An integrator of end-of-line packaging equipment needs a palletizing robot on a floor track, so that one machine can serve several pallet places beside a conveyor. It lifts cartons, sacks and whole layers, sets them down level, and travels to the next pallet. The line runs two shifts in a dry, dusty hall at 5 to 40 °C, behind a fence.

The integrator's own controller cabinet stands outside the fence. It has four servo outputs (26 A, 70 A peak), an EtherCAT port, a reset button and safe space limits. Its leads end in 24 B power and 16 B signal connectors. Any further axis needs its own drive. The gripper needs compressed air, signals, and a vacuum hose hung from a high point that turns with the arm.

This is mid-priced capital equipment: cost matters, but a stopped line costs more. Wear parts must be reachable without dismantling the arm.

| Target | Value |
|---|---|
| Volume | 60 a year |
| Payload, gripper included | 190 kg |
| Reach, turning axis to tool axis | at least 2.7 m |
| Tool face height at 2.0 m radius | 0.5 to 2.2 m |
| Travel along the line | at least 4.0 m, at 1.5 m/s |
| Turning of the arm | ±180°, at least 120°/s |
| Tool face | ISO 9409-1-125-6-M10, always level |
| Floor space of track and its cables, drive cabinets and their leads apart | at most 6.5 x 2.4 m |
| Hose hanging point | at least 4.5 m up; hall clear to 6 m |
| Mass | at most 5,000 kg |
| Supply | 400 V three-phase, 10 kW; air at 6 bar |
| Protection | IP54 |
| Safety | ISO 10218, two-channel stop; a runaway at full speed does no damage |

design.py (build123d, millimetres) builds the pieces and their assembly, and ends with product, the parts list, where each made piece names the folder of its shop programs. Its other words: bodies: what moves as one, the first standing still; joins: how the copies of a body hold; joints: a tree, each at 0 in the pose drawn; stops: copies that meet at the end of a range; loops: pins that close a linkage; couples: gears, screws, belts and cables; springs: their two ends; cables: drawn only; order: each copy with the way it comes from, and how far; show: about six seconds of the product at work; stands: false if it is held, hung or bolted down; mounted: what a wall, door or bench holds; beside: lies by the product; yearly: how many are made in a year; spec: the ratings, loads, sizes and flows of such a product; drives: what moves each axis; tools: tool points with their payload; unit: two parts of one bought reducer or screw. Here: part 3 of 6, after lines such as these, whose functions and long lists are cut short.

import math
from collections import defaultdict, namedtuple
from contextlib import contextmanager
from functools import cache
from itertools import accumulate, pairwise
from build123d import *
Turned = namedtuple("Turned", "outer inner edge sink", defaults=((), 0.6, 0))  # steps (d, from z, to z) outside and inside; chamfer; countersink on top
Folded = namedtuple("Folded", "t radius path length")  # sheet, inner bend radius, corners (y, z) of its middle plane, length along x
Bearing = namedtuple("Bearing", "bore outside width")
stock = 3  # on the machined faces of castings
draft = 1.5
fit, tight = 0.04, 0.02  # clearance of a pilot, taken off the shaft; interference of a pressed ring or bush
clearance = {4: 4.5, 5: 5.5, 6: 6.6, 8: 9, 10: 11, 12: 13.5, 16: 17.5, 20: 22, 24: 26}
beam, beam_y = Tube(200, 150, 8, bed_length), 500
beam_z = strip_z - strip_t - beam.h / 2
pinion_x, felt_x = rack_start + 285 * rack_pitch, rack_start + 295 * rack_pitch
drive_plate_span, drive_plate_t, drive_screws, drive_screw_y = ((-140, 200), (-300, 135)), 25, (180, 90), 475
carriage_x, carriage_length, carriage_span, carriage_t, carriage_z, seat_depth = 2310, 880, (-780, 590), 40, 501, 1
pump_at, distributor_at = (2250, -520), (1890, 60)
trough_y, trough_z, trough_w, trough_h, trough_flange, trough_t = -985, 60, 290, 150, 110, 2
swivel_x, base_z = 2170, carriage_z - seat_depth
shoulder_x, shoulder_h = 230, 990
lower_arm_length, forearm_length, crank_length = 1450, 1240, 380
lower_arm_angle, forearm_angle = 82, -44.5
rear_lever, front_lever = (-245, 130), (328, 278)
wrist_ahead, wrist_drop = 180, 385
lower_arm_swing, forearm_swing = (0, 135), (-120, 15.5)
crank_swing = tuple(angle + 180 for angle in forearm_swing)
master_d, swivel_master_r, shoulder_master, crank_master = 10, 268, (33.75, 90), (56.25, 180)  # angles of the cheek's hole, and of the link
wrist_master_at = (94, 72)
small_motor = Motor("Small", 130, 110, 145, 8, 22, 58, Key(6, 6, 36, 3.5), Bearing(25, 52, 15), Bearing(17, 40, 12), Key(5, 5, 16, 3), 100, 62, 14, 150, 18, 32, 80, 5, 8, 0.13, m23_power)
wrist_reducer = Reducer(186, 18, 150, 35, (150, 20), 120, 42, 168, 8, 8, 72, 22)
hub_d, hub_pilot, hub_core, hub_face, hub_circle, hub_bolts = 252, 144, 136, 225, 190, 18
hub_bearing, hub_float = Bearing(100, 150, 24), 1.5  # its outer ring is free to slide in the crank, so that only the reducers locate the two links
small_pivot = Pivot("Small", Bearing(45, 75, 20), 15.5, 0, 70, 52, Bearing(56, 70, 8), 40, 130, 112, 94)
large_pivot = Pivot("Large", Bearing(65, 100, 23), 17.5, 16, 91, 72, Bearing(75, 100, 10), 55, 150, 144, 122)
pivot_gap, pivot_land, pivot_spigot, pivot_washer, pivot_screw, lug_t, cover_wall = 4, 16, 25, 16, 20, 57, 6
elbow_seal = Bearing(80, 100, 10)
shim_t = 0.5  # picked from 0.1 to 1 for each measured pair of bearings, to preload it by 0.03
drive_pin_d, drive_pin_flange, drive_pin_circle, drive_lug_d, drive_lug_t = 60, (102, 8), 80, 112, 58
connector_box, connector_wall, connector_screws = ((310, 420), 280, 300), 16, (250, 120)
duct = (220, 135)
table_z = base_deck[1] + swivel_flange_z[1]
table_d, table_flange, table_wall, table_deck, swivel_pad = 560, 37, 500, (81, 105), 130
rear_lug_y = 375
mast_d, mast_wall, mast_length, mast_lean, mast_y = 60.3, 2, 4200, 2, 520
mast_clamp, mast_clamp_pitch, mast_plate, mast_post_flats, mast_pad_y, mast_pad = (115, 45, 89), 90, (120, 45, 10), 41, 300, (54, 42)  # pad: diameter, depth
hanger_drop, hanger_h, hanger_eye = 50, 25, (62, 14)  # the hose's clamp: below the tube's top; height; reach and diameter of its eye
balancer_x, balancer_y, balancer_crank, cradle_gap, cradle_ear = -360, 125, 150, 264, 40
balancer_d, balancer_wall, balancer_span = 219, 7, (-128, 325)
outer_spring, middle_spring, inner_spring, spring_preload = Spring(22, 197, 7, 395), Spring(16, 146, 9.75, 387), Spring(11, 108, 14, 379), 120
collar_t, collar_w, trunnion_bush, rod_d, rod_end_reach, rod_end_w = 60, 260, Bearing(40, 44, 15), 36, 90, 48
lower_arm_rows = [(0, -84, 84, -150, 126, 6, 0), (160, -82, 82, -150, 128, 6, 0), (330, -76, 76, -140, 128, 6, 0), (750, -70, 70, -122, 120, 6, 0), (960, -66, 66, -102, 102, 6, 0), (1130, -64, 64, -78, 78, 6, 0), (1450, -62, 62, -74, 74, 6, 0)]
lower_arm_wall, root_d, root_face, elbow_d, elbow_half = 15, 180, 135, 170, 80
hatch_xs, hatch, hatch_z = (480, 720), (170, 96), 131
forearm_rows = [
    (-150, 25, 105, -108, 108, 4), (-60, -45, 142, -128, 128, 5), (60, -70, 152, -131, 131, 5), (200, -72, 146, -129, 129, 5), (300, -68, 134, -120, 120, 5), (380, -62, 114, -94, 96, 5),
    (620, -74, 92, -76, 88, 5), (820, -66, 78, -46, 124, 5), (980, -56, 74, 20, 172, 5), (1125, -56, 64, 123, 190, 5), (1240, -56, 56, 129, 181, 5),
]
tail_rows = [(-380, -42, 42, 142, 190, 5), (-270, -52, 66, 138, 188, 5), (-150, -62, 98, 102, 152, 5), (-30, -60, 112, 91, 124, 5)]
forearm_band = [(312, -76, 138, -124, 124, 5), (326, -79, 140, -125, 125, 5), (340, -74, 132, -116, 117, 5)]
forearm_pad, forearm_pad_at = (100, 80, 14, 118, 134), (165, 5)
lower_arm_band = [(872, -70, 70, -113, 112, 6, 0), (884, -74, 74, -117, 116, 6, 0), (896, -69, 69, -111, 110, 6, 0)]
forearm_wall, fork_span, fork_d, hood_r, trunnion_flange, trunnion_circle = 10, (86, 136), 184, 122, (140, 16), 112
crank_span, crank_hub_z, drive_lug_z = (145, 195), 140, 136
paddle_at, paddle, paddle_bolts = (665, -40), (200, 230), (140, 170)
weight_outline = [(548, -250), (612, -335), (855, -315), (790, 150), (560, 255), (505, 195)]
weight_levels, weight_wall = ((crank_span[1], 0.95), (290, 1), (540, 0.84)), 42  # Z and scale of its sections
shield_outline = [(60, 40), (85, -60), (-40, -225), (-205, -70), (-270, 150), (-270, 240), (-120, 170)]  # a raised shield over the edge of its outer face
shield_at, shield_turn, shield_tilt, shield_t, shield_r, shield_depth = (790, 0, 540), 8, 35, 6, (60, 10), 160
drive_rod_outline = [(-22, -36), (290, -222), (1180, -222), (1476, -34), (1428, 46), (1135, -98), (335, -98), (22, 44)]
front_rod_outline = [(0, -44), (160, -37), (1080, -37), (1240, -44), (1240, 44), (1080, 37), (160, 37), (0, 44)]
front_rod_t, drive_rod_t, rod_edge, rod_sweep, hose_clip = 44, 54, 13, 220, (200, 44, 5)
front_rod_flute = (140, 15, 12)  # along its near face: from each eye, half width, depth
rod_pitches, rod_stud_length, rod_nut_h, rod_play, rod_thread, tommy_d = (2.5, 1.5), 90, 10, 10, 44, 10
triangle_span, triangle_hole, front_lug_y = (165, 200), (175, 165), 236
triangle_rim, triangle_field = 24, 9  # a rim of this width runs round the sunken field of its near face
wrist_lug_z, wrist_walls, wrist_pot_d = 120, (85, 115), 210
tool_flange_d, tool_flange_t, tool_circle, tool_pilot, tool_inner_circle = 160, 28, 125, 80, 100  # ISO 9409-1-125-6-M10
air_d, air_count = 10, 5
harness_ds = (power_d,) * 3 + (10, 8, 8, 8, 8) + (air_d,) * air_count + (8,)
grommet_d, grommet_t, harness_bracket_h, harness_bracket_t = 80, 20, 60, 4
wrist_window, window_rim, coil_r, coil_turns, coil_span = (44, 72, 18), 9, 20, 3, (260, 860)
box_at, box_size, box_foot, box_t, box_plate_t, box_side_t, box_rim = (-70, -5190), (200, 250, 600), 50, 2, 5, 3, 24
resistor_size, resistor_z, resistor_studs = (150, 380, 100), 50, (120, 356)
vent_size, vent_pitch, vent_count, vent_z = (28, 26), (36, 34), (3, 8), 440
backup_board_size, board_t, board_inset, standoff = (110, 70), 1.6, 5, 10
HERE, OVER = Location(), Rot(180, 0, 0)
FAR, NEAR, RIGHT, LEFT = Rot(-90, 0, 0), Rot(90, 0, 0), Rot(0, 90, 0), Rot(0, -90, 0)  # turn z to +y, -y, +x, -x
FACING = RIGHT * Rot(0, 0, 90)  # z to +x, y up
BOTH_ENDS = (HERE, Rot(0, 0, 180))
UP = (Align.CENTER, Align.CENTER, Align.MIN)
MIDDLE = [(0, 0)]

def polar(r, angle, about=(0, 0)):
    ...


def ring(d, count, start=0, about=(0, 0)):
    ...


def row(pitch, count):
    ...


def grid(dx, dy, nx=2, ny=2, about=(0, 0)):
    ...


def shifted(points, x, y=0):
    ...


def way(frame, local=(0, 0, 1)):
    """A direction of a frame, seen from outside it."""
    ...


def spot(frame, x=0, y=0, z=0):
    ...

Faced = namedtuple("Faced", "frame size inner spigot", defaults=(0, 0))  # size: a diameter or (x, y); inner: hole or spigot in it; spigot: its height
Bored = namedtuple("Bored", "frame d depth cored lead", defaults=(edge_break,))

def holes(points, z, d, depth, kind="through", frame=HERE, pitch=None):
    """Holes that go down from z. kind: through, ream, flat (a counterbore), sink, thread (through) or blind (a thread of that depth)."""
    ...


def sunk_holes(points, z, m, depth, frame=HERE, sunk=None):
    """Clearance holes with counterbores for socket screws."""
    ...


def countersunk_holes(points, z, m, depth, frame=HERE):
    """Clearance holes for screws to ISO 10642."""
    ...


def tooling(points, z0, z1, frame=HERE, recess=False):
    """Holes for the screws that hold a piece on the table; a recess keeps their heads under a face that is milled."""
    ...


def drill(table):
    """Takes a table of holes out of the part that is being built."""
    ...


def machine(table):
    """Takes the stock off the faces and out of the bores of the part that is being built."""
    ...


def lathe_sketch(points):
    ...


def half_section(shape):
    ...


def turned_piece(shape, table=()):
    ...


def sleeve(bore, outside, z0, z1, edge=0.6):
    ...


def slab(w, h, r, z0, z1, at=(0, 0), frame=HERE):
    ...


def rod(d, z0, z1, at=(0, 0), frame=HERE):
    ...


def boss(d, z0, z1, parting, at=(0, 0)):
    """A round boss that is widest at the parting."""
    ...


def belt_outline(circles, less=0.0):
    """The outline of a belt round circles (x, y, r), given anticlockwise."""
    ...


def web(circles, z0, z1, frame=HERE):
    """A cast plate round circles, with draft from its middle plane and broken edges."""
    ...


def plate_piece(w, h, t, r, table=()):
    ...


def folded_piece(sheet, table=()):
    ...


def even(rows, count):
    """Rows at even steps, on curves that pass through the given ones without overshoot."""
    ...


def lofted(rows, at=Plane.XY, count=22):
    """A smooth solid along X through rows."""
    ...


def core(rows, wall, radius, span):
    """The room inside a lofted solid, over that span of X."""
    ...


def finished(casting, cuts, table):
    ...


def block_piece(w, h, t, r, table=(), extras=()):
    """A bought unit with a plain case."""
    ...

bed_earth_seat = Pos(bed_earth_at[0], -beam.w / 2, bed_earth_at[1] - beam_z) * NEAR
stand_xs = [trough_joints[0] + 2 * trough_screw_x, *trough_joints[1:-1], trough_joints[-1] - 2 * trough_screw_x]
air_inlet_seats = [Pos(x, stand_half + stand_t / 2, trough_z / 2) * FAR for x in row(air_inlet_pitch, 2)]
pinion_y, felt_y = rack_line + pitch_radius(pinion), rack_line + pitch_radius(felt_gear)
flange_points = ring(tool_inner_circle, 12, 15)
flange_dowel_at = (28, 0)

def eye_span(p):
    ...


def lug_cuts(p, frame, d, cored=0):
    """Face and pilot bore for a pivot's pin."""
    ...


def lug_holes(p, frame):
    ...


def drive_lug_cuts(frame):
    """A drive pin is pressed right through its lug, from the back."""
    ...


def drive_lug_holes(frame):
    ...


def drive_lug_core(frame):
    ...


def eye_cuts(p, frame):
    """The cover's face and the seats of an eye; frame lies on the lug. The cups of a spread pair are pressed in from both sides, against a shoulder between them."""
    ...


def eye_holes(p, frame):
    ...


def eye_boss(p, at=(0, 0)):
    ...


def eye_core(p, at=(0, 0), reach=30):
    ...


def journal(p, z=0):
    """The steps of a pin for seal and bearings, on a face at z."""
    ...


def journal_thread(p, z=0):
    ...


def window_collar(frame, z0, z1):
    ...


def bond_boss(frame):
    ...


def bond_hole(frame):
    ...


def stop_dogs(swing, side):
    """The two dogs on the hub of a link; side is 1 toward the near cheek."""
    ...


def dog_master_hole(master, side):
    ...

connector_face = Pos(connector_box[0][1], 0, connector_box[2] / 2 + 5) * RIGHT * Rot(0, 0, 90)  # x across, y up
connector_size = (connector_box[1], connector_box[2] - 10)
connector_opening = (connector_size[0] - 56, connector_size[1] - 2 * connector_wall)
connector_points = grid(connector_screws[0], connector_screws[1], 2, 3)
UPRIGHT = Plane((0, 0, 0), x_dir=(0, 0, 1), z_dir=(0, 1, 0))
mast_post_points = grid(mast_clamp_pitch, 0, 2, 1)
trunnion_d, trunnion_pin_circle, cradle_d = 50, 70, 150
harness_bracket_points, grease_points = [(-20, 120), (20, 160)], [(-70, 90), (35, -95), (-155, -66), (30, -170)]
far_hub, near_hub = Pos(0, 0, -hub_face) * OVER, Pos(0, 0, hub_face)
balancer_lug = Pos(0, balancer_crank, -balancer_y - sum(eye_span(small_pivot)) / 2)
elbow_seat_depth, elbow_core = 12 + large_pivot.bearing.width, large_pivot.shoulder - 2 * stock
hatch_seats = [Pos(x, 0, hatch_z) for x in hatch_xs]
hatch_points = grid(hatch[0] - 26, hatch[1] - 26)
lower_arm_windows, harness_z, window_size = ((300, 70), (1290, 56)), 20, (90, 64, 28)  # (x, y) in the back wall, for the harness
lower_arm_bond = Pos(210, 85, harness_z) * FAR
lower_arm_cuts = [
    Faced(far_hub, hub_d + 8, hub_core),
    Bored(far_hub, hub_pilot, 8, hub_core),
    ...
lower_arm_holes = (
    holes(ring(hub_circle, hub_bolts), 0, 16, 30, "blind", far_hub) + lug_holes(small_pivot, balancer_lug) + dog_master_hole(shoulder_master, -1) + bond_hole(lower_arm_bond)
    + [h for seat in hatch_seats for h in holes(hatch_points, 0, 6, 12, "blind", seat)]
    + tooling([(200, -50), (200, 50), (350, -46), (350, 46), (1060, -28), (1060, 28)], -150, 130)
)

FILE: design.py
@cache
def lower_arm_room():
    with BuildPart() as room:
        add(core(lower_arm_rows, lower_arm_wall, 36, (30, lower_arm_length - 60)))
        add([rod(hub_core, -hub_face - 40, root_face - 30), rod(60, 0, hub_face)])
        add([slab(hatch[0] - 54, hatch[1] - 44, 20, -50, 40, frame=seat) for seat in hatch_seats])
        add([slab(*window_size, 0, 120, (x, -harness_z), FAR) for x, _ in lower_arm_windows])
    return room.part


@cache
def lower_arm_casting():
    lug_z = balancer_lug.position.Z
    with BuildPart() as arm:
        add(lofted(lower_arm_rows))
        add(lofted(lower_arm_band, count=5))
        root = [(0, -hub_face - stock), (hub_d, -hub_face - stock), (hub_d, lug_z - 12), (hub_d - 16, lug_z - 4), (root_d, lug_z), (root_d, root_face - 12), (root_d - 24, root_face)]
        spigot = [(hub_bearing.bore + 18, root_face), (hub_bearing.bore + 16, crank_hub_z + stock), (hub_bearing.bore + 2 * stock, crank_hub_z + stock), (hub_bearing.bore + 2 * stock, crank_hub_z + hub_bearing.width + stock), (0, crank_hub_z + hub_bearing.width + stock)]
        revolve(lathe_sketch(root + spigot), Axis.Z)
        add(web([(0, 0, 100), (0, balancer_crank, 50)], lug_z - lug_t, lug_z - 6))
        add(rod(66, -10, stock, frame=balancer_lug))
        add(stop_dogs(lower_arm_swing, -1))
        add(boss(elbow_d, -elbow_half - stock, elbow_half + stock, 0, (lower_arm_length, 0)))
        add([*(slab(*hatch, 16, -32, stock, frame=seat) for seat in hatch_seats), bond_boss(lower_arm_bond)])
        add(lower_arm_room(), mode=Mode.SUBTRACT)
        add(rod(elbow_core, -100, 100, (lower_arm_length, 0)), mode=Mode.SUBTRACT)
    return arm.part


def make_lower_arm():
    return finished(lower_arm_casting(), lower_arm_cuts, lower_arm_holes)


# ---------------------------------------------------------------- crank and counterweight

crank_lug = Pos(crank_length, 0, drive_lug_z) * OVER
paddle_points = grid(*paddle_bolts, about=paddle_at)
crank_cuts = [
    Faced(near_hub, hub_d + 8, hub_core),
    Faced(Pos(*paddle_at, crank_span[1]), (paddle[0] + 20, paddle[1] + 20)),
    Faced(Pos(0, 0, crank_hub_z) * OVER, hub_d + 8, hub_core),
    Bored(Pos(0, 0, crank_hub_z) * OVER, hub_bearing.outside, hub_bearing.width + hub_float, hub_core),
    Bored(Pos(0, 0, crank_hub_z + hub_bearing.width + hub_float) * OVER, hub_pilot, hub_face - crank_hub_z - hub_bearing.width - hub_float + 1, hub_core),
    *drive_lug_cuts(crank_lug),
]
crank_holes = (
    holes(ring(hub_circle, hub_bolts), 0, 16, 30, "blind", near_hub) + drive_lug_holes(crank_lug) + dog_master_hole(crank_master, 1)
    + sunk_holes([(x, -y) for x, y in paddle_points], -crank_span[0], 20, crank_span[1] - crank_span[0], OVER)
    + tooling([(175, -62), (175, 62), (290, 0), (490, -16)], *crank_span)
)
weight_seat = Pos(*paddle_at, crank_span[1]) * OVER
weight_cuts = [Faced(weight_seat, (paddle[0] + 20, paddle[1] + 20))]
weight_holes = holes(grid(*paddle_bolts), 0, 20, 32, "blind", weight_seat) + tooling([(600, 110), (740, -230)], weight_levels[0][0], weight_levels[-1][0] + shield_t)


@cache
def crank_casting():
    z0, z1 = crank_span
    parting = (z0 + z1) / 2
    with BuildPart() as crank:
        add(web([(0, 0, 112), (crank_length, 0, 62)], z0 + 2, z1 - 2))
        add(web([(crank_length, 0, 58), (paddle_at[0] - 20, paddle_at[1], 92)], z0 + 3, z1 - 3))
        corners = grid(paddle[0] - 60, paddle[1] - 60, about=paddle_at)
        add(web([(*corners[k], 32) for k in (0, 2, 3, 1)], z0, z1 + stock))
        add(boss(hub_d + 2, crank_hub_z - stock, hub_face + stock, parting))
        add(boss(drive_lug_d, drive_lug_z - stock, drive_lug_z + drive_lug_t + stock, parting, (crank_length, 0)))
        add(stop_dogs(crank_swing, 1))
        add([rod(hub_core, 0, 300), drive_lug_core(crank_lug)], mode=Mode.SUBTRACT)
    return crank.part


def make_crank():
    return finished(crank_casting(), crank_cuts, crank_holes)


def weight_section(z, factor, wall=0):
    centre = Vector(*paddle_at)
    face = Face(Wire.make_polygon([centre + (Vector(*p) - centre) * factor for p in weight_outline]))
    wire = face.outer_wire().offset_2d(-wall, Kind.INTERSECTION) if wall else face.outer_wire()
    face = Face(wire)
    return Pos(0, 0, z) * face.fillet_2d(12 if wall else 34, face.vertices()).outer_wire()


@cache
def weight_room():
    (z0, f0), (z1, f1), (z2, f2) = weight_levels
    with BuildPart() as room:
        add(Solid.make_loft([weight_section(z, f, weight_wall) for z, f in ((z0 + weight_wall + 6, f0), (z1, f1), (z2 - weight_wall, f2 + 0.02))], ruled=True))
        add(rod(110, z0 - 70, z1, paddle_at))
    return room.part


def weight_shield():
    _, (z1, f1), (z2, f2) = weight_levels
    with BuildPart() as shield:
        add(Solid.make_loft([weight_section(z, f + shield_t / 150) for z, f in ((z1, f1), (z2 + shield_t, f2))], ruled=True))
        fillet(shield.faces().sort_by(Axis.Z)[-1].edges(), 24)
        with BuildSketch(Plane(Pos(*shield_at) * Rot(0, 0, shield_turn) * Rot(0, shield_tilt, 0))) as outline:
            Polygon(*shield_outline, align=None)
            fillet(outline.vertices().sort_by(Axis.Y)[:-1], shield_r[0])
            fillet(outline.vertices().sort_by(Axis.Y)[-1], shield_r[1])
        extrude(amount=shield_depth, both=True, mode=Mode.INTERSECT)
    return shield.part


@cache
def weight_body():
    (z0, f0), middle, (z2, f2) = weight_levels
    with BuildPart() as weight:
        add(Solid.make_loft([weight_section(*level) for level in ((z0 + 2, f0), middle, (z2, f2))], ruled=True))
        fillet(weight.faces().sort_by(Axis.Z)[-1].edges(), 24)
        fillet(weight.faces().sort_by(Axis.Z)[0].edges(), 10)
        add(weight_shield())
        with BuildSketch(Plane.XY.offset(z0 + 8)):
            with Locations(paddle_at):
                RectangleRounded(paddle[0], paddle[1], 30)
        extrude(amount=-8 - stock, taper=5)
    return weight.part


def weight_casting():
    return weight_body() - weight_room()


def make_counterweight():
    return finished(weight_casting(), weight_cuts, weight_holes)


# ---------------------------------------------------------------- rods; z runs from the lugs' faces

rod_parting = sum(eye_span(small_pivot)) / 2
hose_clip_seat = Pos(forearm_length / 2, 0, rod_parting + front_rod_t / 2 + 2) * Rot(0, 0, 60)
hose_clip_points = grid(36, 0, 2, 1)
pad_d, pad_z = 30, pivot_gap - 1.5  # cast pads on which a link rests while it is bored
front_rod_pads, drive_rod_pads = [(100, 0), (forearm_length - 100, 0)], [(100, -50), (lower_arm_length / 2, -160), (lower_arm_length - 100, -54)]


def rod_cuts(length):
    return [cut for x in (0, length) for cut in eye_cuts(small_pivot, Pos(x, 0, 0))]


def rod_holes(length):
    return [hole for x in (0, length) for hole in eye_holes(small_pivot, Pos(x, 0, 0))]


front_rod_cuts = rod_cuts(forearm_length) + [Faced(hose_clip_seat, 68)]
front_rod_holes = rod_holes(forearm_length) + holes(hose_clip_points, 0, 8, 14, "blind", hose_clip_seat) + tooling(front_rod_pads, pad_z, eye_span(small_pivot)[1])
drive_rod_cuts = rod_cuts(lower_arm_length)
drive_rod_holes = rod_holes(lower_arm_length) + tooling(drive_rod_pads, pad_z, eye_span(small_pivot)[1])


def rod_body(outline, t, length, pads):
    with BuildPart() as link:
        with BuildSketch(Plane.XY.offset(rod_parting)) as shank:
            Polygon(*outline, align=None)
            fillet(shank.vertices().filter_by_position(Axis.X, 100, length - 100), rod_sweep)
        extrude(amount=t / 2, both=True, taper=draft)
        fillet(link.faces().filter_by(Plane.XY).edges().filter_by_position(Axis.X, 30, length - 30), rod_edge)
        add([eye_boss(small_pivot, (x, 0)) for x in (0, length)])
        add([boss(pad_d, pad_z, rod_parting + 5, rod_parting, at) for at in pads])
    return link.part


def rod_cores(length):
    return [eye_core(small_pivot, (x, 0)) for x in (0, length)]


@cache
def drive_rod_body():
    return rod_body(drive_rod_outline, drive_rod_t, lower_arm_length, drive_rod_pads)


@cache
def front_rod_body():
    (start, r, depth), face = front_rod_flute, rod_parting - front_rod_t / 2
    with BuildPart() as link:
        add([rod_body(front_rod_outline, front_rod_t, forearm_length, front_rod_pads), Solid.make_cone(32, 30, 16, Plane(hose_clip_seat).offset(stock - 16))])
        add(web([(start, 0, r), (forearm_length - start, 0, r)], face - depth - 2, face + depth), mode=Mode.SUBTRACT)
    return link.part


def make_drive_rod():
    return finished(drive_rod_body() - rod_cores(lower_arm_length), drive_rod_cuts, drive_rod_holes)


def make_front_rod():
    return finished(front_rod_body() - rod_cores(forearm_length), front_rod_cuts, front_rod_holes)


hose_clip_holes = holes(hose_clip_points, hose_clip[2], clearance[8], hose_clip[2]) + holes(grid(hose_clip[0] - 44, 0, 2, 1), hose_clip[2], 20, hose_clip[2])


def make_hose_clip():
    return plate_piece(*hose_clip, 16, hose_clip_holes)


rod_end_face = Pos(rod_end_reach, 0, rod_parting) * RIGHT
rod_neck = 2 * rod_nut_h + rod_play
rear_rod_length = lower_arm_length - 2 * (rod_end_reach + rod_neck)
rear_rod_holes = (
    holes(MIDDLE, 0, 20, rod_thread, "blind", OVER, rod_pitches[0]) + holes(MIDDLE, rear_rod_length, 20, rod_thread, "blind", pitch=rod_pitches[1])
    + holes(MIDDLE, rod_d / 2, tommy_d, rod_d, frame=Pos(0, 0, 2 * rod_thread) * FAR)
)


def rod_end_holes(pitch):
    return eye_holes(small_pivot, HERE) + holes(MIDDLE, 0, 20, 30, "blind", rod_end_face, pitch)


def rod_end_sketch():
    with BuildSketch() as outline:
        Circle(small_pivot.eye / 2)
        Rectangle(rod_end_reach, rod_end_w, align=(Align.MIN, Align.CENTER))
        fillet(outline.vertices().filter_by(lambda v: 0 < v.X < rod_end_reach - 1 and abs(v.Y) > 1), 14)
    return outline.sketch


def rod_end(pitch):
    z0, z1 = eye_span(small_pivot)
    with BuildPart() as eye:
        extrude(Pos(0, 0, z0) * rod_end_sketch(), amount=z1 - z0)
        machine(eye_cuts(small_pivot, HERE)[1:])
        drill(rod_end_holes(pitch))
    return eye.part


def make_rod_end():
    return rod_end(rod_pitches[0])


def make_fine_rod_end():
    return rod_end(rod_pitches[1])


def make_rear_rod():
    with BuildPart() as bar:
        Cylinder(rod_d / 2, rear_rod_length, align=UP)
        drill(rear_rod_holes)
    return bar.part


# ---------------------------------------------------------------- forearm, elbow and triangle

fork_faces = [Pos(0, 0, fork_span[1]), Pos(0, 0, -fork_span[1]) * OVER]
tail_lug = Pos(-crank_length, 0, drive_lug_z) * OVER
wrist_eye = Pos(forearm_length, 0, wrist_lug_z)
forearm_window = Pos(985, 9, 23) * Rot(0, 147, 0) * Rot(0, 0, -90)  # square to its slanted inner side, for the harness
forearm_bond = Pos(1140, 4, 120) * OVER
forearm_cuts = [
    *(cut for face in fork_faces for cut in (Faced(face, trunnion_flange[0] + 12, elbow_seal.bore - 2 * stock), Bored(face, elbow_seal.bore, fork_span[1] - fork_span[0] + 2, elbow_seal.bore - 2 * stock))),
    *drive_lug_cuts(tail_lug),
    *eye_cuts(large_pivot, wrist_eye),
]
forearm_holes = [h for face in fork_faces for h in holes(ring(trunnion_circle, 6), 0, 10, 22, "blind", face)] + drive_lug_holes(tail_lug) + eye_holes(large_pivot, wrist_eye) + bond_hole(forearm_bond) + tooling([(230, 90), (230, 10), (740, -20), (740, 40)], -130, 130)


@cache
def forearm_room():
    with BuildPart() as room:
        add(core(forearm_rows, forearm_wall, 42, (fork_d / 2, forearm_length - 140)))
        with BuildSketch(Plane.XY.offset(-fork_span[0])):  # the sweep of the lower arm
            Circle(hood_r)
            Polygon(polar(80, 105), polar(600, 195, polar(80, 105)), (0, -600), polar(600, -24, polar(80, 66)), polar(80, 66), align=None)
            with Locations(polar(312, -24, polar(80, 66))):
                Circle(18)
        extrude(amount=2 * fork_span[0])
        add(slab(200, 60, 8, harness_z - 32, harness_z + 32, (-100, hood_r - 31), Rot(0, 0, 15)))  # the harness lies here when the arm is stretched
    return room.part


@cache
def forearm_casting():
    with BuildPart() as arm:
        add(lofted(forearm_rows, count=30))
        add(lofted(tail_rows, count=12))
        add(lofted(forearm_band, count=5))
        add(slab(*forearm_pad, forearm_pad_at))
        for face in fork_faces:
            add([rod(fork_d, fork_span[0] - fork_span[1] - 6, -2, frame=face), rod(trunnion_flange[0] + 6, -10, stock, frame=face)])
        add(rod(drive_lug_d, -drive_lug_t - stock, stock, frame=tail_lug))
        add(wrist_eye * eye_boss(large_pivot))
        add(forearm_room(), mode=Mode.SUBTRACT)
        add([window_collar(forearm_window, -grommet_t - 4, 2), bond_boss(forearm_bond)])
        add([rod(elbow_seal.bore - 2 * stock, -200, 200), drive_lug_core(tail_lug), wrist_eye * eye_core(large_pivot), slab(*wrist_window, -grommet_t - 12, 10, frame=forearm_window)], mode=Mode.SUBTRACT)
    return arm.part


def make_forearm():
    return finished(forearm_casting(), forearm_cuts, forearm_holes)


def trunnion_shape(far):
    """The far one is of a piece with the triangle's pin; the near one leaves room for a shim."""
    d, t = trunnion_flange
    land = elbow_half - 12 - fork_span[1]
    end = land - large_pivot.bearing.width + 1
    shoulder = land if far else land + shim_t
    return Turned([(large_pivot.bearing.bore, end, shoulder), (elbow_seal.bore - fit, shoulder, 0), (d, 0, t), *(journal(large_pivot, t) if far else ())], (), 1)


trunnion_holes = sunk_holes(ring(trunnion_circle, 6), trunnion_flange[1], 10, trunnion_flange[1], sunk=10)
elbow_grease_way = holes(MIDDLE, trunnion_flange[1], 10, 12, "blind") + holes(MIDDLE, trunnion_flange[1], 8, trunnion_flange[1] - trunnion_shape(False).outer[0][1])


def make_near_trunnion():
    return turned_piece(trunnion_shape(False), trunnion_holes + elbow_grease_way)


def make_far_trunnion():
    return turned_piece(trunnion_shape(True), trunnion_holes + journal_thread(large_pivot, trunnion_flange[1]))


triangle_hub = Pos(0, 0, -fork_span[1] - trunnion_flange[1]) * OVER
triangle_lugs = [Pos(*rear_lever, -rear_lug_y) * OVER, Pos(*front_lever, -front_lug_y) * OVER]
triangle_cuts = eye_cuts(large_pivot, triangle_hub) + [cut for lug in triangle_lugs for cut in lug_cuts(small_pivot, lug, 100)]

triangle_pads = [(-170, 120), (-110, 30), (120, 45), (40, 175), (255, 225)]
triangle_holes = eye_holes(large_pivot, triangle_hub) + [h for lug in triangle_lugs for h in lug_holes(small_pivot, lug)] + tooling(triangle_pads, -triangle_span[1], spot(triangle_hub, z=pad_z)[2])
triangle_parting = -sum(triangle_span) / 2


@cache
def triangle_body():
    with BuildPart() as link:
        corners = [(0, 0, 68), (*front_lever, 50), (*rear_lever, 62)]
        add(web(corners, -triangle_span[1], -triangle_span[0]))
        field = web([(x, y, r - triangle_rim) for x, y, r in corners], -triangle_span[0] - triangle_field, 30 - triangle_span[0])
        add(field - [rod(2 * r + 20, -triangle_span[1], 0, (x, y)) for x, y, r in corners], mode=Mode.SUBTRACT)
        add(boss(large_pivot.eye + 2, spot(triangle_hub, z=eye_span(large_pivot)[1] + stock)[2], spot(triangle_hub, z=pivot_gap)[2], triangle_parting))
        add([boss(pad_d, triangle_parting - 5, spot(triangle_hub, z=pad_z)[2], triangle_parting, at) for at in triangle_pads])
        for lug, d in zip(triangle_lugs, (112, 94)):
            x, y, z = lug.position
            add(Solid.make_cone(d / 2, 45, -triangle_span[1] + 6 - z + stock, Plane((x, y, -triangle_span[1] + 6), z_dir=(0, 0, -1))))
    return link.part


def triangle_cores():
    pockets = [rod(60, -lug_t, lug.position.Z + 100, frame=lug) for lug in triangle_lugs]
    return [triangle_hub * eye_core(large_pivot), rod(44, -triangle_span[1] - 30, -triangle_span[0] + 30, triangle_hole), *pockets]


def make_triangle():
    return finished(triangle_body() - triangle_cores(), triangle_cuts, triangle_holes)


# ---------------------------------------------------------------- wrist

flange_z = -wrist_reducer.face + 4 - tool_flange_t
wrist_reducer_seat = Pos(wrist_ahead, -wrist_drop - flange_z, 0) * FAR  # z up
pot_face = wrist_reducer_seat * Pos(0, 0, wrist_reducer.thick) * OVER
wrist_motor_seat = wrist_reducer_seat * Pos(0, 0, wrist_reducer.motor_z)
wrist_lug, horn_lug = Pos(0, 0, wrist_lug_z), Pos(*front_lever, -front_lug_y) * OVER
pot_h = wrist_reducer.motor_z - wrist_reducer.thick
# A bridge from lug to horn grips the harness, which comes to it straight when the forearm is in the middle of its swing
wrist_bridge = Rot(0, 0, sum(forearm_swing) // 2) * Pos(28, 0, 0) * RIGHT * Rot(0, 0, -90)
wrist_bond = Pos(-28, 34, wrist_lug_z - lug_t - 1) * OVER
horn_rows = [(-272, 70, 278, -114, -84, 6), (-150, 15, 282, -116, -84, 6), (-10, -35, 322, -118, -86, 6), (75, 45, 338, -135, -99, 6), (182, 198, 352, -185, -143, 5), (278, 290, 366, -228, -184, 4)]  # along Y: from X, to X, from Z, to Z
horn_bands, horn_band = (150, 232), (12, 5)  # their heights; half width and rise
wrist_deck, wrist_deck_x = (230, 2 * wrist_walls[1] + 8, 30, -36, -4), -5
under_deck = wrist_motor_seat * Pos(0, 0, wrist_deck[3]) * OVER
air_plate_points, air_outlet_points, air_plate_t = grid(0, 168, 1, 2, (-104, 0)), grid(0, 30, 1, air_count + 1, (-148, 0)), 3
wrist_plug_seats = [wrist_motor_seat * Pos(0, side * wrist_deck[1] / 2, -18) * turn for side, turn in ((1, FAR), (-1, NEAR))]  # to fill and vent the reducer
wrist_cuts = [
    Faced(pot_face, wrist_pot_d + 6, wrist_reducer.spigot - 2 * stock),
    Bored(pot_face, wrist_reducer.back[0], wrist_reducer.back[1] + 10, wrist_reducer.spigot - 2 * stock),
    Bored(pot_face * Pos(0, 0, -wrist_reducer.back[1] - 10), small_motor.pilot, pot_h - wrist_reducer.back[1] - 6, small_motor.pilot - 2 * stock),
    Faced(wrist_motor_seat, (small_motor.side + 4, small_motor.side + 4)),
    *lug_cuts(large_pivot, wrist_lug, 136),
    *lug_cuts(small_pivot, horn_lug, 104),
]
wrist_holes = (
    holes(ring(wrist_reducer.circle, wrist_reducer.bolts, 22.5), 0, 8, 16, "blind", pot_face) + holes(ring(small_motor.circle, 4, 45), 0, 8, 14, "blind", wrist_motor_seat)
    + lug_holes(large_pivot, wrist_lug) + lug_holes(small_pivot, horn_lug) + holes(air_plate_points, 0, 8, 16, "blind", under_deck)
    + [h for seat in wrist_plug_seats for h in holes(MIDDLE, 0, 10, 12, "blind", seat) + holes(MIDDLE, 0, 6, (wrist_deck[1] - small_motor.pilot) / 2 + 1, frame=seat)]
    + bond_hole(wrist_bond) + holes([wrist_master_at], 0, master_d, -wrist_deck[3], "ream", wrist_motor_seat)
    + tooling([(88, -92), wrist_master_at, (-90, -74), (-90, 74)], -36, 0, wrist_motor_seat) + tooling([(250, -205), (175, -90), (285, -20), (95, 30), (305, 150), (215, 140)], -182, -80)
)


def horn(rows, count):
    return lofted([(y, x0, x1, -b, -a, n) for y, x0, x1, a, b, n in rows], at=Plane((0, 0, 0), x_dir=(0, 1, 0), z_dir=(0, 0, -1)), count=count)


def band_rows(height):
    """Rows of a bead round the horn; its ends lie under the skin."""
    (half, rise), rows = horn_band, even(horn_rows, 400)
    near = [min(rows, key=lambda r: abs(r[0] - height - step)) for step in (-half, 0, half)]
    return [(y, x0 - out, x1 + out, z0 - out, z1 + out, n) for (y, x0, x1, z0, z1, n), out in zip(near, (-2, rise, -2))]


@cache
def wrist_casting():
    z0, z1 = wrist_walls
    deck = wrist_motor_seat.position.Y
    with BuildPart() as wrist:
        add(rod(wrist_pot_d, stock, 8 - pot_h, frame=pot_face))
        add(slab(*wrist_deck, (wrist_deck_x, 0), wrist_motor_seat))
        add(slab(small_motor.side, small_motor.side, 10, -10, stock, frame=wrist_motor_seat))
        add(web([(0, 0, 60), (105, deck - 4, 28), (175, deck - 4, 28)], z0, z1))
        add(rod(128, -lug_t - 1, stock, frame=wrist_lug))
        add(horn(horn_rows, 16))
        for height in horn_bands:
            add(horn(band_rows(height), 5))
        add(rod(96, -lug_t, stock, frame=horn_lug))
        add(web([(70, -110, 10), (70, deck - 14, 10)], -z0 - 12, z0 + 12))
        add(slab(wrist_window[0] + 4 * window_rim, 2 * z0 + 20, 6, -grommet_t / 2 + 2, grommet_t / 2 - 2, frame=wrist_bridge))
        add(slab(*wrist_window, -grommet_t, grommet_t, frame=wrist_bridge), mode=Mode.SUBTRACT)
        add([rod(wrist_reducer.spigot - 2 * stock, 10, -wrist_reducer.back[1] - 10 + stock, frame=pot_face), rod(small_motor.pilot - 2 * stock, 0, -pot_h - 10, frame=pot_face)], mode=Mode.SUBTRACT)
    return wrist.part


def make_wrist_housing():
    return finished(wrist_casting(), wrist_cuts, wrist_holes)


tool_flange_shape = Turned([(tool_flange_d, 0, tool_flange_t)], [(tool_pilot, 0, 8), (30, 8, tool_flange_t - 4), (wrist_reducer.carrier, tool_flange_t - 4, tool_flange_t)], 1)
flange_jack_holes = holes(ring(56, 2, 90), -8, 8, tool_flange_t - 12, "thread", OVER)  # two screws here push the flange off its seat
tool_flange_holes = (
    sunk_holes(flange_points, 0, 8, tool_flange_t - 4, OVER) + holes(ring(tool_circle, 6, 30), 0, 10, 14, "blind", OVER)
    + holes(ring(tool_circle, 1), 0, 10, tool_flange_t, "ream", OVER) + holes([flange_dowel_at], -8, 8, tool_flange_t - 12, "ream", OVER) + flange_jack_holes
)


def make_tool_flange():
    return turned_piece(tool_flange_shape, tool_flange_holes)


def make_air_plate():
    with BuildPart() as plate:
        with BuildSketch() as outline:
            with Locations((-128, 0)):
                Rectangle(76, 196)
            Circle(wrist_pot_d / 2 + 3, mode=Mode.SUBTRACT)
            fillet(outline.vertices(), 8)
        extrude(amount=air_plate_t)
        drill(holes(air_plate_points, air_plate_t, clearance[8], air_plate_t) + holes(air_outlet_points, air_plate_t, 17, air_plate_t))
    return plate.part


# ---------------------------------------------------------------- balancer; z along its rod, 0 at the trunnions

balancer_bore = balancer_d - 2 * balancer_wall
balancer_front = balancer_span[1] + 20
nest = (outer_spring, middle_spring, inner_spring)
spring_end = balancer_span[1] - 8
spring_z = spring_end - outer_spring.fitted
guide_bush = Bearing(rod_d + 0.08, 42, 60)
piston_t, piston_recess, piston_rod_length, balancer_tie_length = 28, 8, 430, 500
tube_pilot = balancer_bore - 1.6  # the tube's bore stays as drawn


def spring_lift(spring):
    return (outer_spring.fitted - spring.fitted) / 2


def spring_seats(reach):
    """Each spring stands on a step, and is centred by the next."""
    return [(spring.outer - 2 * spring.wire - 2, *span) for spring, span in zip(nest, pairwise([*map(spring_lift, nest), reach]))]


front_cap_steps = [(d, spring_end - z1, spring_end - z0) for d, z0, z1 in spring_seats(40)[::-1]]
front_cap_shape = Turned([*front_cap_steps, (tube_pilot, spring_end, balancer_span[1]), (balancer_d, balancer_span[1], balancer_front)], [(guide_bush.outside, front_cap_steps[0][1], balancer_front)], 1)
balancer_rear, socket_way = balancer_span[0] - 14, 45  # a socket reaches the tie rod's nut through the lid
rear_cap_shape = Turned([(balancer_d, balancer_rear, balancer_span[0]), (tube_pilot, balancer_span[0], balancer_span[0] + 19)], [(socket_way, balancer_rear, balancer_span[0] - 4), (176, balancer_span[0] - 4, balancer_span[0] + 19)], 1.5)
rear_cap_seats = [Rot(0, 0, 45 + 90 * k) * Pos(balancer_d / 2, 0, balancer_span[0] + 11) * RIGHT for k in range(4)]
balancer_tube_holes = [h for seat in rear_cap_seats for h in holes(MIDDLE, 0, clearance[8], balancer_wall + 1, frame=seat)]
rear_cap_holes = [h for seat in rear_cap_seats for h in holes(MIDDLE, -balancer_wall, 8, 15, "thread", seat)] + holes([(0, 60)], -balancer_rear, 4, 10, frame=OVER)  # the small hole vents it
piston_shape = Turned([(balancer_bore - 4, -piston_t, 0), *spring_seats(18)], [(socket_way, -piston_t, piston_recess - piston_t), (clearance[20], piston_recess - piston_t, 0), (rod_d + 0.1, 0, 18)], 1)
collar_faces = [Pos(0, side * collar_w / 2, 0) * turn for side, turn in ((1, FAR), (-1, NEAR))]
collar_cuts = [Bored(face, trunnion_bush.outside, trunnion_bush.width + 1, 0) for face in collar_faces]
trunnion_reach = cradle_ear + (cradle_gap - collar_w) / 2 - 0.1
trunnion_pin_shape = Turned([(trunnion_bush.bore - 0.06, -trunnion_reach - trunnion_bush.width, -trunnion_reach), (trunnion_d - fit, -trunnion_reach, 0), (92, 0, 8)])
trunnion_pin_holes = countersunk_holes(ring(trunnion_pin_circle, 4, 45), 8, 8, 8)


def make_balancer_tube():
    with BuildPart() as tube:
        with BuildSketch(Plane.XY.offset(balancer_span[0])):
            Circle(balancer_d / 2)
            Circle(balancer_bore / 2, mode=Mode.SUBTRACT)
        extrude(amount=balancer_span[1] - balancer_span[0])
        drill(balancer_tube_holes)
    return tube.part


def make_balancer_head():
    return turned_piece(front_cap_shape)


def make_balancer_lid():
    return turned_piece(rear_cap_shape, rear_cap_holes)


def make_piston():
    return turned_piece(piston_shape)


def make_piston_rod():
    with BuildPart() as bar:
        with BuildSketch():
            Circle(rod_d / 2)
            Circle(clearance[20] / 2, mode=Mode.SUBTRACT)
        extrude(amount=piston_rod_length)
    return bar.part


def coil(spring):
    with BuildPart() as piece:
        with BuildSketch():
            Circle(spring.outer / 2)
            Circle(spring.outer / 2 - spring.wire, mode=Mode.SUBTRACT)
        extrude(amount=spring.fitted)
    return piece.part


def make_outer_spring():
    return coil(outer_spring)


def make_middle_spring():
    return coil(middle_spring)


def make_inner_spring():
    return coil(inner_spring)


def collar_sketch(length):
    with BuildSketch() as outline:
        Circle(balancer_d / 2 + 15)
        RectangleRounded(76, length, 6)
        Circle(balancer_d / 2 + 0.05, mode=Mode.SUBTRACT)
    return outline.sketch


def make_balancer_collar():
    with BuildPart() as collar:
        extrude(collar_sketch(collar_w), amount=collar_t / 2, both=True)
        machine(collar_cuts)
    return collar.part


def make_cradle_pin():
    return turned_piece(trunnion_pin_shape, trunnion_pin_holes)


# ---------------------------------------------------------------- mast and covers

mast_post_length = mast_y - mast_pad_y - mast_clamp[2] / 2 - mast_plate[2]
mast_post_shape = Turned([(math.ceil(mast_post_flats / math.cos(math.radians(30))), 0, mast_post_length)], (), 4)
mast_post_holes = holes(MIDDLE, mast_post_length, 16, 27, "blind") + holes(MIDDLE, 0, 16, 30, "blind", OVER)
hatch_t = 3
hatch_holes = holes(hatch_points, hatch_t, clearance[6], hatch_t)


def make_mast():
    with BuildPart() as mast:
        with BuildSketch():
            Circle(mast_d / 2)
            Circle(mast_d / 2 - mast_wall, mode=Mode.SUBTRACT)
        extrude(amount=mast_length)
    return mast.part


def make_mast_post():
    with BuildPart() as bar:
        with BuildSketch():
            RegularPolygon(mast_post_flats / 2, 6, major_radius=False)
        extrude(amount=mast_post_length)
        revolve(half_section(mast_post_shape), Axis.Z, mode=Mode.INTERSECT)
        drill(mast_post_holes)
    return bar.part


def clamp_shell():
    """One half of a clamp's body; the screws draw the two onto the tube across a gap of 3."""
    w, wide, high = mast_clamp
    with BuildPart() as shell:
        add(slab(w, wide, 6, 0, high / 2 - 1.5))
        add(rod(mast_d, -wide, wide, (0, high / 2), NEAR), mode=Mode.SUBTRACT)
        drill(holes(mast_post_points, high / 2, clearance[16], high / 2))
    return shell.part


def clamp_plate():
    return plate_piece(*mast_plate, 3, holes(mast_post_points, mast_plate[2], clearance[16], mast_plate[2]))


def hose_hanger():
    """A slit pipe clamp with its screw, and an eye toward the arm."""
    mid, (reach, eye_d) = hanger_h / 2, hanger_eye
    with BuildPart() as hanger:
        add([rod(mast_d + 6, 0, hanger_h), slab(50, hanger_h, 8, -3, 3, (50, mid), NEAR), slab(24, hanger_h, 4, -7, 7, (-42, mid), NEAR)])
        add([rod(mast_d + 0.01, -1, hanger_h + 1), rod(eye_d, -4, 4, (reach, mid), NEAR), slab(40, 40, 1, -1.5, 1.5, (-45, mid), NEAR)], mode=Mode.SUBTRACT)
        add(rod(8, -13, 13, (-46, mid), NEAR))
    return hanger.part


def tube_plug(bore, outside):
    ribs = [(bore + (1 if k % 2 else -2), z - 3, z) for k, z in enumerate(range(-12, 1, 3))]
    return turned_piece(Turned([*ribs, (outside, 0, 5)], [(bore - 9, -15, 1), (0, 1, 5)], 0.8))


def make_hatch_cover():
    return plate_piece(hatch[0] - 4, hatch[1] - 4, hatch_t, 14, hatch_holes)


# ---------------------------------------------------------------- connector plate of the base

gasket_t, gasket_free, foam_free, connector_t = 2, 2.5, 3, 4  # a gasket as squeezed; rubber and foam when free
base_socket_points, base_socket_pitches = [(0, -98), (0, -22)], (130, 103)  # EN 175301-801: 24 B for power, 16 B for signals, so that they cannot be swapped
base_socket_screws = [p for at, pitch in zip(base_socket_points, base_socket_pitches) for p in grid(pitch, 32, about=at)]
lever_span, peg_span, peg_z, hood_entry = 58, 57, 40, (42, 68, 82)  # widths over the locking levers and over the hood's pegs; entry: diameter, height, reach
air_points = [(-94, 22), (-94, 66), (-94, 110), (94, 66), (94, 110)]
# The backup board comes out on a cover of its own, on looped leads, for a change of cells
cell_cover_at, cell_cover, cell_window, cell_cover_points = (0, 74), (144, 104, 3), (120, 80), grid(132, 92)


def board_points(size):
    return grid(size[0] - 2 * board_inset, size[1] - 2 * board_inset)


standoff_hole = 4.2
connector_plate_holes = holes(connector_points, connector_t, clearance[6], connector_t) + holes(air_points, connector_t, 17, connector_t)
connector_plate_threads = holes(base_socket_screws + shifted(cell_cover_points, *cell_cover_at), connector_t, 4, connector_t, "thread")
cell_cover_holes = holes(cell_cover_points, cell_cover[2], clearance[4], cell_cover[2])
cell_cover_standoffs = holes(board_points(backup_board_size), cell_cover[2], standoff_hole, cell_cover[2], "ream")


def make_connector_plate():
    with BuildPart() as plate:
        with BuildSketch():
            RectangleRounded(*connector_size, 20)
            for at, pitch in zip(base_socket_points, base_socket_pitches):
                with Locations(at):
                    RectangleRounded(pitch - 18, 36, 3, mode=Mode.SUBTRACT)
            with Locations(cell_cover_at):
                RectangleRounded(*cell_window, 6, mode=Mode.SUBTRACT)
        extrude(amount=connector_t)
        drill(connector_plate_holes + connector_plate_threads)
    return plate.part


def frame_piece(outside, inside, t, table):
    """A flat frame; outside and inside are width, height and corner radius."""
    with BuildPart() as frame:
        with BuildSketch():
            RectangleRounded(*outside)
            RectangleRounded(*inside, mode=Mode.SUBTRACT)
        extrude(amount=t)
        drill(table)
    return frame.part


def make_connector_gasket():
    return frame_piece((*connector_size, 20), (*connector_opening, 14), gasket_free, holes(connector_points, gasket_free, 7, gasket_free))


def make_cell_cover():
    return plate_piece(*cell_cover, 6, cell_cover_holes + cell_cover_standoffs)


def make_cell_cover_gasket():
    return frame_piece((*cell_cover[:2], 6), (*cell_window, 6), foam_free, holes(cell_cover_points, foam_free, 5, foam_free))


def peg_points(pitch):
    return grid(pitch - 50, 0, 2, 1, (0, peg_z))


def base_socket(pitch):
    with BuildPart() as socket:
        add([slab(pitch + 12, 44, 5, 0, 4), slab(pitch - 12, 42, 6, 4, 26), slab(pitch - 24, 32, 3, -14, 34)])
        for end in BOTH_ENDS:
            x, tip = peg_points(pitch)[1][0], pitch / 2 + 12
            add([rod(8, -lever_span / 2, lever_span / 2, (x, 14), end * NEAR), rod(10, -lever_span / 2, lever_span / 2, (tip, 26), end * NEAR)])
            cheek = Face(belt_outline([(x, 14, 9), (tip, 26, 6), (x, peg_z - 11, 7)]))
            add([end * NEAR * Solid.extrude(Pos(0, 0, side - 1.5) * cheek, (0, 0, 3)) for side in row(lever_span - 3, 2)])
        drill(holes(grid(pitch, 32), 4, clearance[4], 4))
    return socket.part


def base_plug(pitch):
    """A hood with its cable entry toward -x."""
    d, z, reach = hood_entry
    with BuildPart() as plug:
        add([slab(pitch - 12, 42, 6, 26, z + d / 2 + 3), rod(d - 1, 40, reach, (z, 0), LEFT)])
        add([rod(7.6, -peg_span / 2, peg_span / 2, at, NEAR) for at in peg_points(pitch)])
        add(slab(pitch - 23.8, 32.2, 3, 26, 34), mode=Mode.SUBTRACT)
    return plug.part


def air_port():
    """A push-in bulkhead union for 10 mm tube, M16 x 1.5."""
    with BuildPart() as union:
        revolve(half_section(sleeve(10, 16, -22, 22)), Axis.Z)
        with BuildSketch():
            RegularPolygon(11, 6, major_radius=False)
            Circle(5, mode=Mode.SUBTRACT)
        extrude(amount=12)
    return union.part


def air_plug():
    return turned_piece(Turned([(10, 2, 22), (14, 22, 34)]))


def tool_socket():
    """An M12 socket (IEC 61076-2-101) for the gripper's valves and sensors, M16 x 1.5."""
    return turned_piece(Turned([(16, -14, 0), (20, 0, 4), (14, 4, 16)], [(0, -14, 6), (8, 6, 16)]))


def bus_coupling():
    return turned_piece(Turned([(14, 0, 14), (20, 14, 56)], [(0, 0, 46), (12, 46, 56)]))


def board_piece(size):
    return plate_piece(*size, board_t, 3, holes(board_points(size), board_t, 3.2, board_t))


def make_backup_board():
    return board_piece(backup_board_size)


def grease_plug():  # DIN 908, M10
    with BuildPart() as plug:
        revolve(half_section(Turned([(10, -8, 0), (14, 0, 3)], (), 0.5)), Axis.Z)
        with BuildSketch(Plane.XY.offset(3)):
            RegularPolygon(2.5, 6, major_radius=False)
        extrude(amount=-5, mode=Mode.SUBTRACT)
    return plug.part


def pan_screw():  # ISO 7045, M3 x 6
    return turned_piece(Turned([(3, -6, 0), (5.6, 0, 2.4)], (), 0.4))


# ---------------------------------------------------------------- grips of the harness

tube_lanes = [polar(28, a) for a in (292.5, 337.5, 22.5, 112.5, 247.5, 202.5, 67.5, 157.5)] + ring(24, air_count) + MIDDLE
*encoder_lanes, tool_lane = grid(14, 0, 5, 1, (0, -54))
duct_lanes = grid(22, 0, 4, 1, (0, base_socket_points[0][1])) + encoder_lanes + [(-80, -54), (-64, -54), (-48, -54), (72, -54), (56, -54)] + [tool_lane]
air_lines, tool_line, harness_sag = range(8, 8 + air_count), 8 + air_count, 45
duct_grip_z = connector_box[0][0] + connector_wall - connector_box[0][1] - gasket_t - connector_t - 22 - grommet_t
arm_lanes = dict(zip((3, 7, 9, 8, tool_line, 12, 11, 10), grid(14, 14, 2, 4)))  # those that go on to the wrist: layer and lane
bracket_mid = harness_bracket_h - harness_bracket_t / 2
harness_sheet = Folded(harness_bracket_t, 5, [(175, harness_bracket_t / 2), (90, harness_bracket_t / 2), (90, bracket_mid), (-52, bracket_mid)], 100)
harness_holes = holes(harness_bracket_points, harness_bracket_t, clearance[10], harness_bracket_t) + holes(MIDDLE, harness_bracket_h, grommet_d, harness_bracket_t)
turret_grip_z = table_deck[1] + bracket_mid - grommet_t / 2


def make_harness_bracket():
    return folded_piece(harness_sheet, harness_holes)


def grommet(body, lanes, ds):
    """A split rubber block with a hole for each line, a little larger than its seat."""
    with BuildPart() as block:
        add(body)
        drill([hole for at, d in zip(lanes, ds) for hole in holes([at], grommet_t, d, grommet_t)])
    return block.part


def duct_grommet():
    return grommet(slab(duct[0] - 2 * connector_wall + 3, duct[1] - 3 * connector_wall + 3, 15, 0, grommet_t, (0, duct[1] / 2 + 3 - connector_box[2] / 2)), duct_lanes, harness_ds)


def turret_grommet():
    under, top = (grommet_t - harness_bracket_t) / 2, (grommet_t + harness_bracket_t) / 2
    return grommet(turned_piece(Turned([(grommet_d + 5, 0, under), (grommet_d + 0.5, under, top), (grommet_d + 12, top, grommet_t)], (), 2)), tube_lanes, harness_ds)


def arm_grommet():
    return grommet(slab(window_size[0] + 3, window_size[1] + 3, window_size[2] + 1.5, 0, grommet_t), arm_lanes.values(), [harness_ds[k] for k in arm_lanes])


def wrist_grommet():
    return grommet(slab(wrist_window[0] + 3, wrist_window[1] + 3, wrist_window[2] + 1.5, 0, grommet_t), arm_lanes.values(), [harness_ds[k] for k in arm_lanes])


# ---------------------------------------------------------------- drive box; heights from the middle of its case

box_w, box_deep, box_h = box_size
case_x = box_w / 2 - box_side_t - gasket_t - box_plate_t  # where hood, lid and floor meet the frame
hood_x, hood_y, hood_radius = (box_t - box_w) / 2, (box_deep - box_t) / 2, 4
hood_sheet = Folded(box_t, hood_radius, [(case_x, hood_y), (hood_x, hood_y), (hood_x, -hood_y), (case_x, -hood_y)], box_h - 2 * box_plate_t)
# The hood has x up. Frames on its outer faces; those of back and left wall have y up, and z inward
hood_face = Pos(vent_z - box_h / 2, 0, -box_deep / 2) * OVER
hood_back, hood_left = (Location(UPRIGHT).inverse() * wall for wall in (Pos(0, box_deep / 2, 0) * NEAR, Pos(-box_w / 2, 0, 0) * FACING))
fan_size, fan_points = (272, 136, 36), grid(256, 120)
vent_points = grid(vent_pitch[1], vent_pitch[0], vent_count[1], vent_count[0])
fan_holes = holes(fan_points, 0, 5, 12, "thread", OVER)
main_switch_at, stop_button_at = (-55, 60), (-55, 130)
box_foot_points = [(0, -95), (-62, 95), (62, 95)]  # the rear two
box_opening = (box_deep - 2 * box_rim, box_h - 2 * box_rim, 10)
box_side_points = grid(box_deep - box_rim, (box_h - box_rim) / 4, 2, 5) + grid(0, box_h - box_rim, 1, 2)
box_frame_holes = holes(box_side_points, box_plate_t, 5, box_plate_t, "thread")
# What follows is inside the box or behind it
outlet_size, outlet_points = (140, 140, 8), grid(126, 84)  # a filter over the floor's slots
outlet_holes = holes(outlet_points, 0, 5, outlet_size[2], "thread", OVER)
earth_washer_t, earth_nut_t, earth_lug_t, earth_lug_reach = 0.7, 5.2, 1, 20
hood_earth_at, side_earth_at, earth_points = (40, -185), (0, -215), [(36, -243), (-34, -243)]  # the last two: on the mounting plate
panel_size, panel_at, panel_studs = (178, 520), (9, 5), grid(154, 496)
# On the mounting plate: size, depth and place
servo_drive, power_supply, contactor, safety_relay = ((120, 250), 160, (26, 85)), ((60, 130), 110, (-54, -155)), ((56, 110), 100, (7, -155)), ((45, 104), 115, (63, -155))
panel_units = {"Servo drive": servo_drive, "Power supply": power_supply, "Contactor": contactor, "Safety relay": safety_relay}
glands = dict(zip(("motor", "encoder", "pump", "switches", "resistor", "bus", "stop", "mains"), grid(38, 0, 4, 1, (-13, -268)) + grid(38, 0, 4, 1, (6, -230))))
resistor_points = grid(*resistor_studs, about=(0, resistor_z))
hood_holes = (
    holes(fan_points, 0, clearance[5], box_t, frame=hood_face) + holes(glands.values(), box_t, 25.4, box_t, frame=hood_back) + holes([hood_earth_at], box_t, clearance[6], box_t, frame=hood_back)
    + [h for wall, points in ((hood_back, resistor_points), (hood_left, shifted(panel_studs, *panel_at))) for at in points for h in holes(MIDDLE, 0, 6, box_t, "ream", wall * Pos(*at) * OVER)]
)
box_side_holes = holes(box_side_points, box_side_t, clearance[5], box_side_t) + holes([main_switch_at, stop_button_at], box_side_t, 22.4, box_side_t) + holes([side_earth_at], box_side_t, clearance[6], box_side_t)
box_floor_holes = holes(box_foot_points, box_plate_t, clearance[10], box_plate_t) + holes(outlet_points, box_plate_t, clearance[5], box_plate_t)


def lug_points(unit):
    return grid(0, unit[0][1] - 12, 1, 2, unit[2])


panel_threads = holes([p for unit in panel_units.values() for p in lug_points(unit)], box_plate_t, 5, box_plate_t, "thread")
panel_holes = holes(earth_points, box_plate_t, clearance[6], box_plate_t) + holes(panel_studs, box_plate_t, 8, box_plate_t)


def vent_cutters():
    return [slab(vent_size[1], vent_size[0], 3, -box_t, 0, at, hood_face) for at in vent_points]


def make_box_hood():
    with BuildPart() as hood:
        add(folded_piece(hood_sheet, hood_holes))
        add(vent_cutters(), mode=Mode.SUBTRACT)
    return hood.part


def make_box_lid():
    with BuildPart() as lid:
        with BuildSketch() as outline:
            with Locations((-box_w / 2, 0)):
                Rectangle(case_x + box_w / 2, box_deep, align=(Align.MIN, Align.CENTER))
            fillet(outline.vertices().group_by(Axis.X)[0], hood_radius + box_t)
        extrude(amount=box_plate_t)
    return lid.part


def make_box_floor():
    with BuildPart() as floor:
        add(make_box_lid())
        with BuildSketch():  # the air leaves here
            with GridLocations(0, 28, 1, 5):
                SlotOverall(104, 14)
        extrude(amount=box_plate_t, mode=Mode.SUBTRACT)
        drill(box_floor_holes)
    return floor.part


def make_box_frame():
    return frame_piece((box_deep, box_h, 2), box_opening, box_plate_t, box_frame_holes)


def make_box_gasket():
    return frame_piece((box_deep, box_h, 2), box_opening, foam_free, holes(box_side_points, foam_free, clearance[5], foam_free))


def make_box_side():
    return plate_piece(box_deep, box_h, box_side_t, 2, box_side_holes)


def make_mounting_plate():
    return plate_piece(*panel_size, box_plate_t, 5, panel_holes + panel_threads)


def braking_resistor():
    w, h, deep = resistor_size
    with BuildPart() as resistor:
        add([slab(w, h, 5, 0, 2), slab(w, h - 50, 5, 2, deep)])
        add([slab(w - 30, 6, 2, deep - 4, deep, at) for at in grid(0, 18, 1, 16)], mode=Mode.SUBTRACT)
        drill(holes(grid(*resistor_studs), 2, clearance[6], 2))
    return resistor.part


def panel_unit(unit):
    (w, h), deep, _ = unit
    return block_piece(w, h, 3, 3, holes(grid(0, h - 12, 1, 2), 3, clearance[5], 3), [slab(w, h - 26, 4, 3, deep)])


def filter_fan():
    with BuildPart() as fan:
        add(slab(*fan_size[:2], 6, 0, fan_size[2]))
        add([rod(108, 4, fan_size[2], at) - rod(44, 0, 60, at) for at in grid(124, 0, 2, 1)], mode=Mode.SUBTRACT)
        drill(fan_holes)
    return fan.part


def outlet_filter():
    return block_piece(*outlet_size, 6, outlet_holes)


switch_neck = holes(MIDDLE, -box_side_t, 22, 12, "thread", pitch=1.5)


def panel_switch(knob):
    """The head of a switch for a 22 mm hole (IEC 60947-5-1)."""
    with BuildPart() as switch:
        add([rod(22, -box_side_t - 10, 0), slab(48, 48, 6, 0, 8), rod(20, 8, 24), knob])
    return switch.part


def switch_block():
    with BuildPart() as block:
        add(slab(44, 44, 4, -box_side_t - 52, -box_side_t))
        drill(switch_neck)
    return block.part


def main_switch():
    return panel_switch(slab(20, 110, 8, 24, 56, (0, -35)))


def stop_button():
    return panel_switch(rod(40, 24, 38))


def cable_gland():
    with BuildPart() as gland:
        revolve(half_section(Turned([(25, -9, 0), (29, 0, 26)], [(18, -9, 26)], 1.5)), Axis.Z)
        with BuildSketch():
            RegularPolygon(15, 6, major_radius=False)
        extrude(amount=6)
        Cylinder(9, 60, mode=Mode.SUBTRACT)
    return gland.part


def earth_lug():
    with BuildPart() as lug:
        with BuildSketch():
            Circle(6)
            Rectangle(5, earth_lug_reach, align=(Align.CENTER, Align.MAX))
            Circle(3.25, mode=Mode.SUBTRACT)
        extrude(amount=earth_lug_t)
        add(slab(5, 9, 1, 0, 5, (0, 4.5 - earth_lug_reach)))
    return lug.part


leg_stud = 17


def box_leg():
    """Its ear takes an M8 floor anchor"""
    with BuildPart() as foot:
        revolve(half_section(Turned([(44, -box_foot, 14 - box_foot), (22, 14 - box_foot, 0), (10, 0, leg_stud)], (), 1)), Axis.Z)
        add(slab(26, 60, 10, -box_foot, 4 - box_foot, (0, 30)))
        drill(holes([(0, 47)], 4 - box_foot, clearance[8], 4))
    return foot.part


# ---------------------------------------------------------------- layout: each copy gets its place, its body and its step
# Screws in moving links go in with thread locker, and the faces and threads round the gear rooms with liquid sealant; neither is drawn

spots, bodies, joins, order = defaultdict(list), defaultdict(list, frame=[]), [], []
benches = [order]
DOWN, ALONG = (0, 0, -1), (1, 0, 0)


def put(piece, body, *places):
    """Places copies of a piece on a body, and gives their names."""
    names = [f"{piece}-{len(spots[piece]) + k}" for k in range(1, len(places) + 1)]
    spots[piece] += places
    bodies[body] += names
    return names


def bring(names, frame, distance, side=(0, 0, 1), then=()):
    heading = way(frame, side)
    benches[-1].append({"put": names, "path": [[distance * v for v in heading], *then]} if then else {"put": names, "from": heading, "travel": distance})


def mount(piece, body, places, distance, side=(0, 0, 1), then=()):
    """Places copies, and brings them in from that side of the first one. then: the rest of their way out."""
    places = places if isinstance(places, list) else [places]
    names = put(piece, body, *places)
    bring(names, places[0], distance, side, then)
    return names if len(names) > 1 else names[0]


def spread(frame, points, z=0):
    return [frame * Pos(x, y, z) for x, y in points]


def screws(m, length, body, frame, points=MIDDLE, z=0, kind="Cap"):
    return mount(f"{kind} screw M{m}x{length}", body, spread(frame, points, z), length + 2 * m)


def join(names, other, how):
    joins.extend([name, other, how] for name in ([names] if isinstance(names, str) else names))


@contextmanager
def aside(name, frame, distance, side=(0, 0, 1), path=None):
    """What is mounted within is built on a bench, and brought in as one."""
    benches.append([])
    yield
    steps = benches.pop()
    benches[-1].append({"group": name, "steps": steps})
    benches[-1].append({"put": ["@" + name], "path": path}) if path else bring(["@" + name], frame, distance, side)


def bearing(name, inner_body, outer_body, place, distance, side=(0, 0, 1)):
    rings = put(f"{name} inner ring", inner_body, place) + put(f"{name} outer ring", outer_body, place)
    bring(rings, place, distance, side)
    return rings


def link(at, angle=0):
    return Pos(at[0], 0, at[1]) * NEAR * Rot(0, 0, angle)


# The axes as it stands, (x, z)
shoulder_at = (swivel_x + shoulder_x, base_z + shoulder_h)
elbow_at = polar(lower_arm_length, lower_arm_angle, shoulder_at)
wrist_at = polar(forearm_length, forearm_angle, elbow_at)
crank_pin_at = polar(crank_length, forearm_angle + 180, shoulder_at)
rear_pin_at, front_pin_at = shifted([rear_lever], *shoulder_at)[0], shifted([front_lever], *elbow_at)[0]
cradle_at, balancer_pin_at = (swivel_x + balancer_x, shoulder_at[1]), polar(balancer_crank, lower_arm_angle + 90, shoulder_at)
balancer_angle = math.degrees(math.atan2(balancer_pin_at[1] - cradle_at[1], balancer_pin_at[0] - cradle_at[0]))

on_carriage, on_drive = Pos(carriage_x, 0, carriage_z), Pos(pinion_x, pinion_y, carriage_z + drive_plate_t)
on_base, on_turret = Pos(swivel_x, 0, base_z), Pos(swivel_x, 0, base_z + table_z)
on_lower_arm, on_crank = link(shoulder_at, lower_arm_angle), link(shoulder_at, forearm_angle + 180)
on_forearm, on_triangle, on_wrist = link(elbow_at, forearm_angle), link(elbow_at), link(wrist_at)
on_drive_rod = link(crank_pin_at, lower_arm_angle) * Pos(0, 0, drive_lug_z) * OVER
on_rear_rod = link(rear_pin_at, lower_arm_angle) * Pos(0, 0, -rear_lug_y) * OVER
on_front_rod = link(front_pin_at, forearm_angle) * Pos(0, 0, -front_lug_y) * OVER
on_balancer = Pos(cradle_at[0], balancer_y, cradle_at[1]) * Rot(0, 90 - balancer_angle, 0)
on_piston_eye = link(balancer_pin_at, balancer_angle + 180) * Pos(0, 0, balancer_lug.position.Z)
on_connectors = on_base * connector_face * Pos(0, 0, gasket_t + connector_t)
on_pump, on_distributor = Pos(*pump_at, carriage_z), Pos(*distributor_at, base_z)
on_bed_earth = Pos(0, -beam_y, beam_z) * bed_earth_seat
on_controller_plugs = [Pos(-1020, trough_y + y, peg_span / 2) * Rot(0, 0, 180) * FAR * Pos(0, 0, -hood_entry[1]) for y in (-50, 60)]  # under the trough
on_bus_coupling = Pos(-560, trough_y + 50, 10) * LEFT
on_air_inlets = [Pos(stand_xs[1], trough_y, 0) * seat for seat in air_inlet_seats]
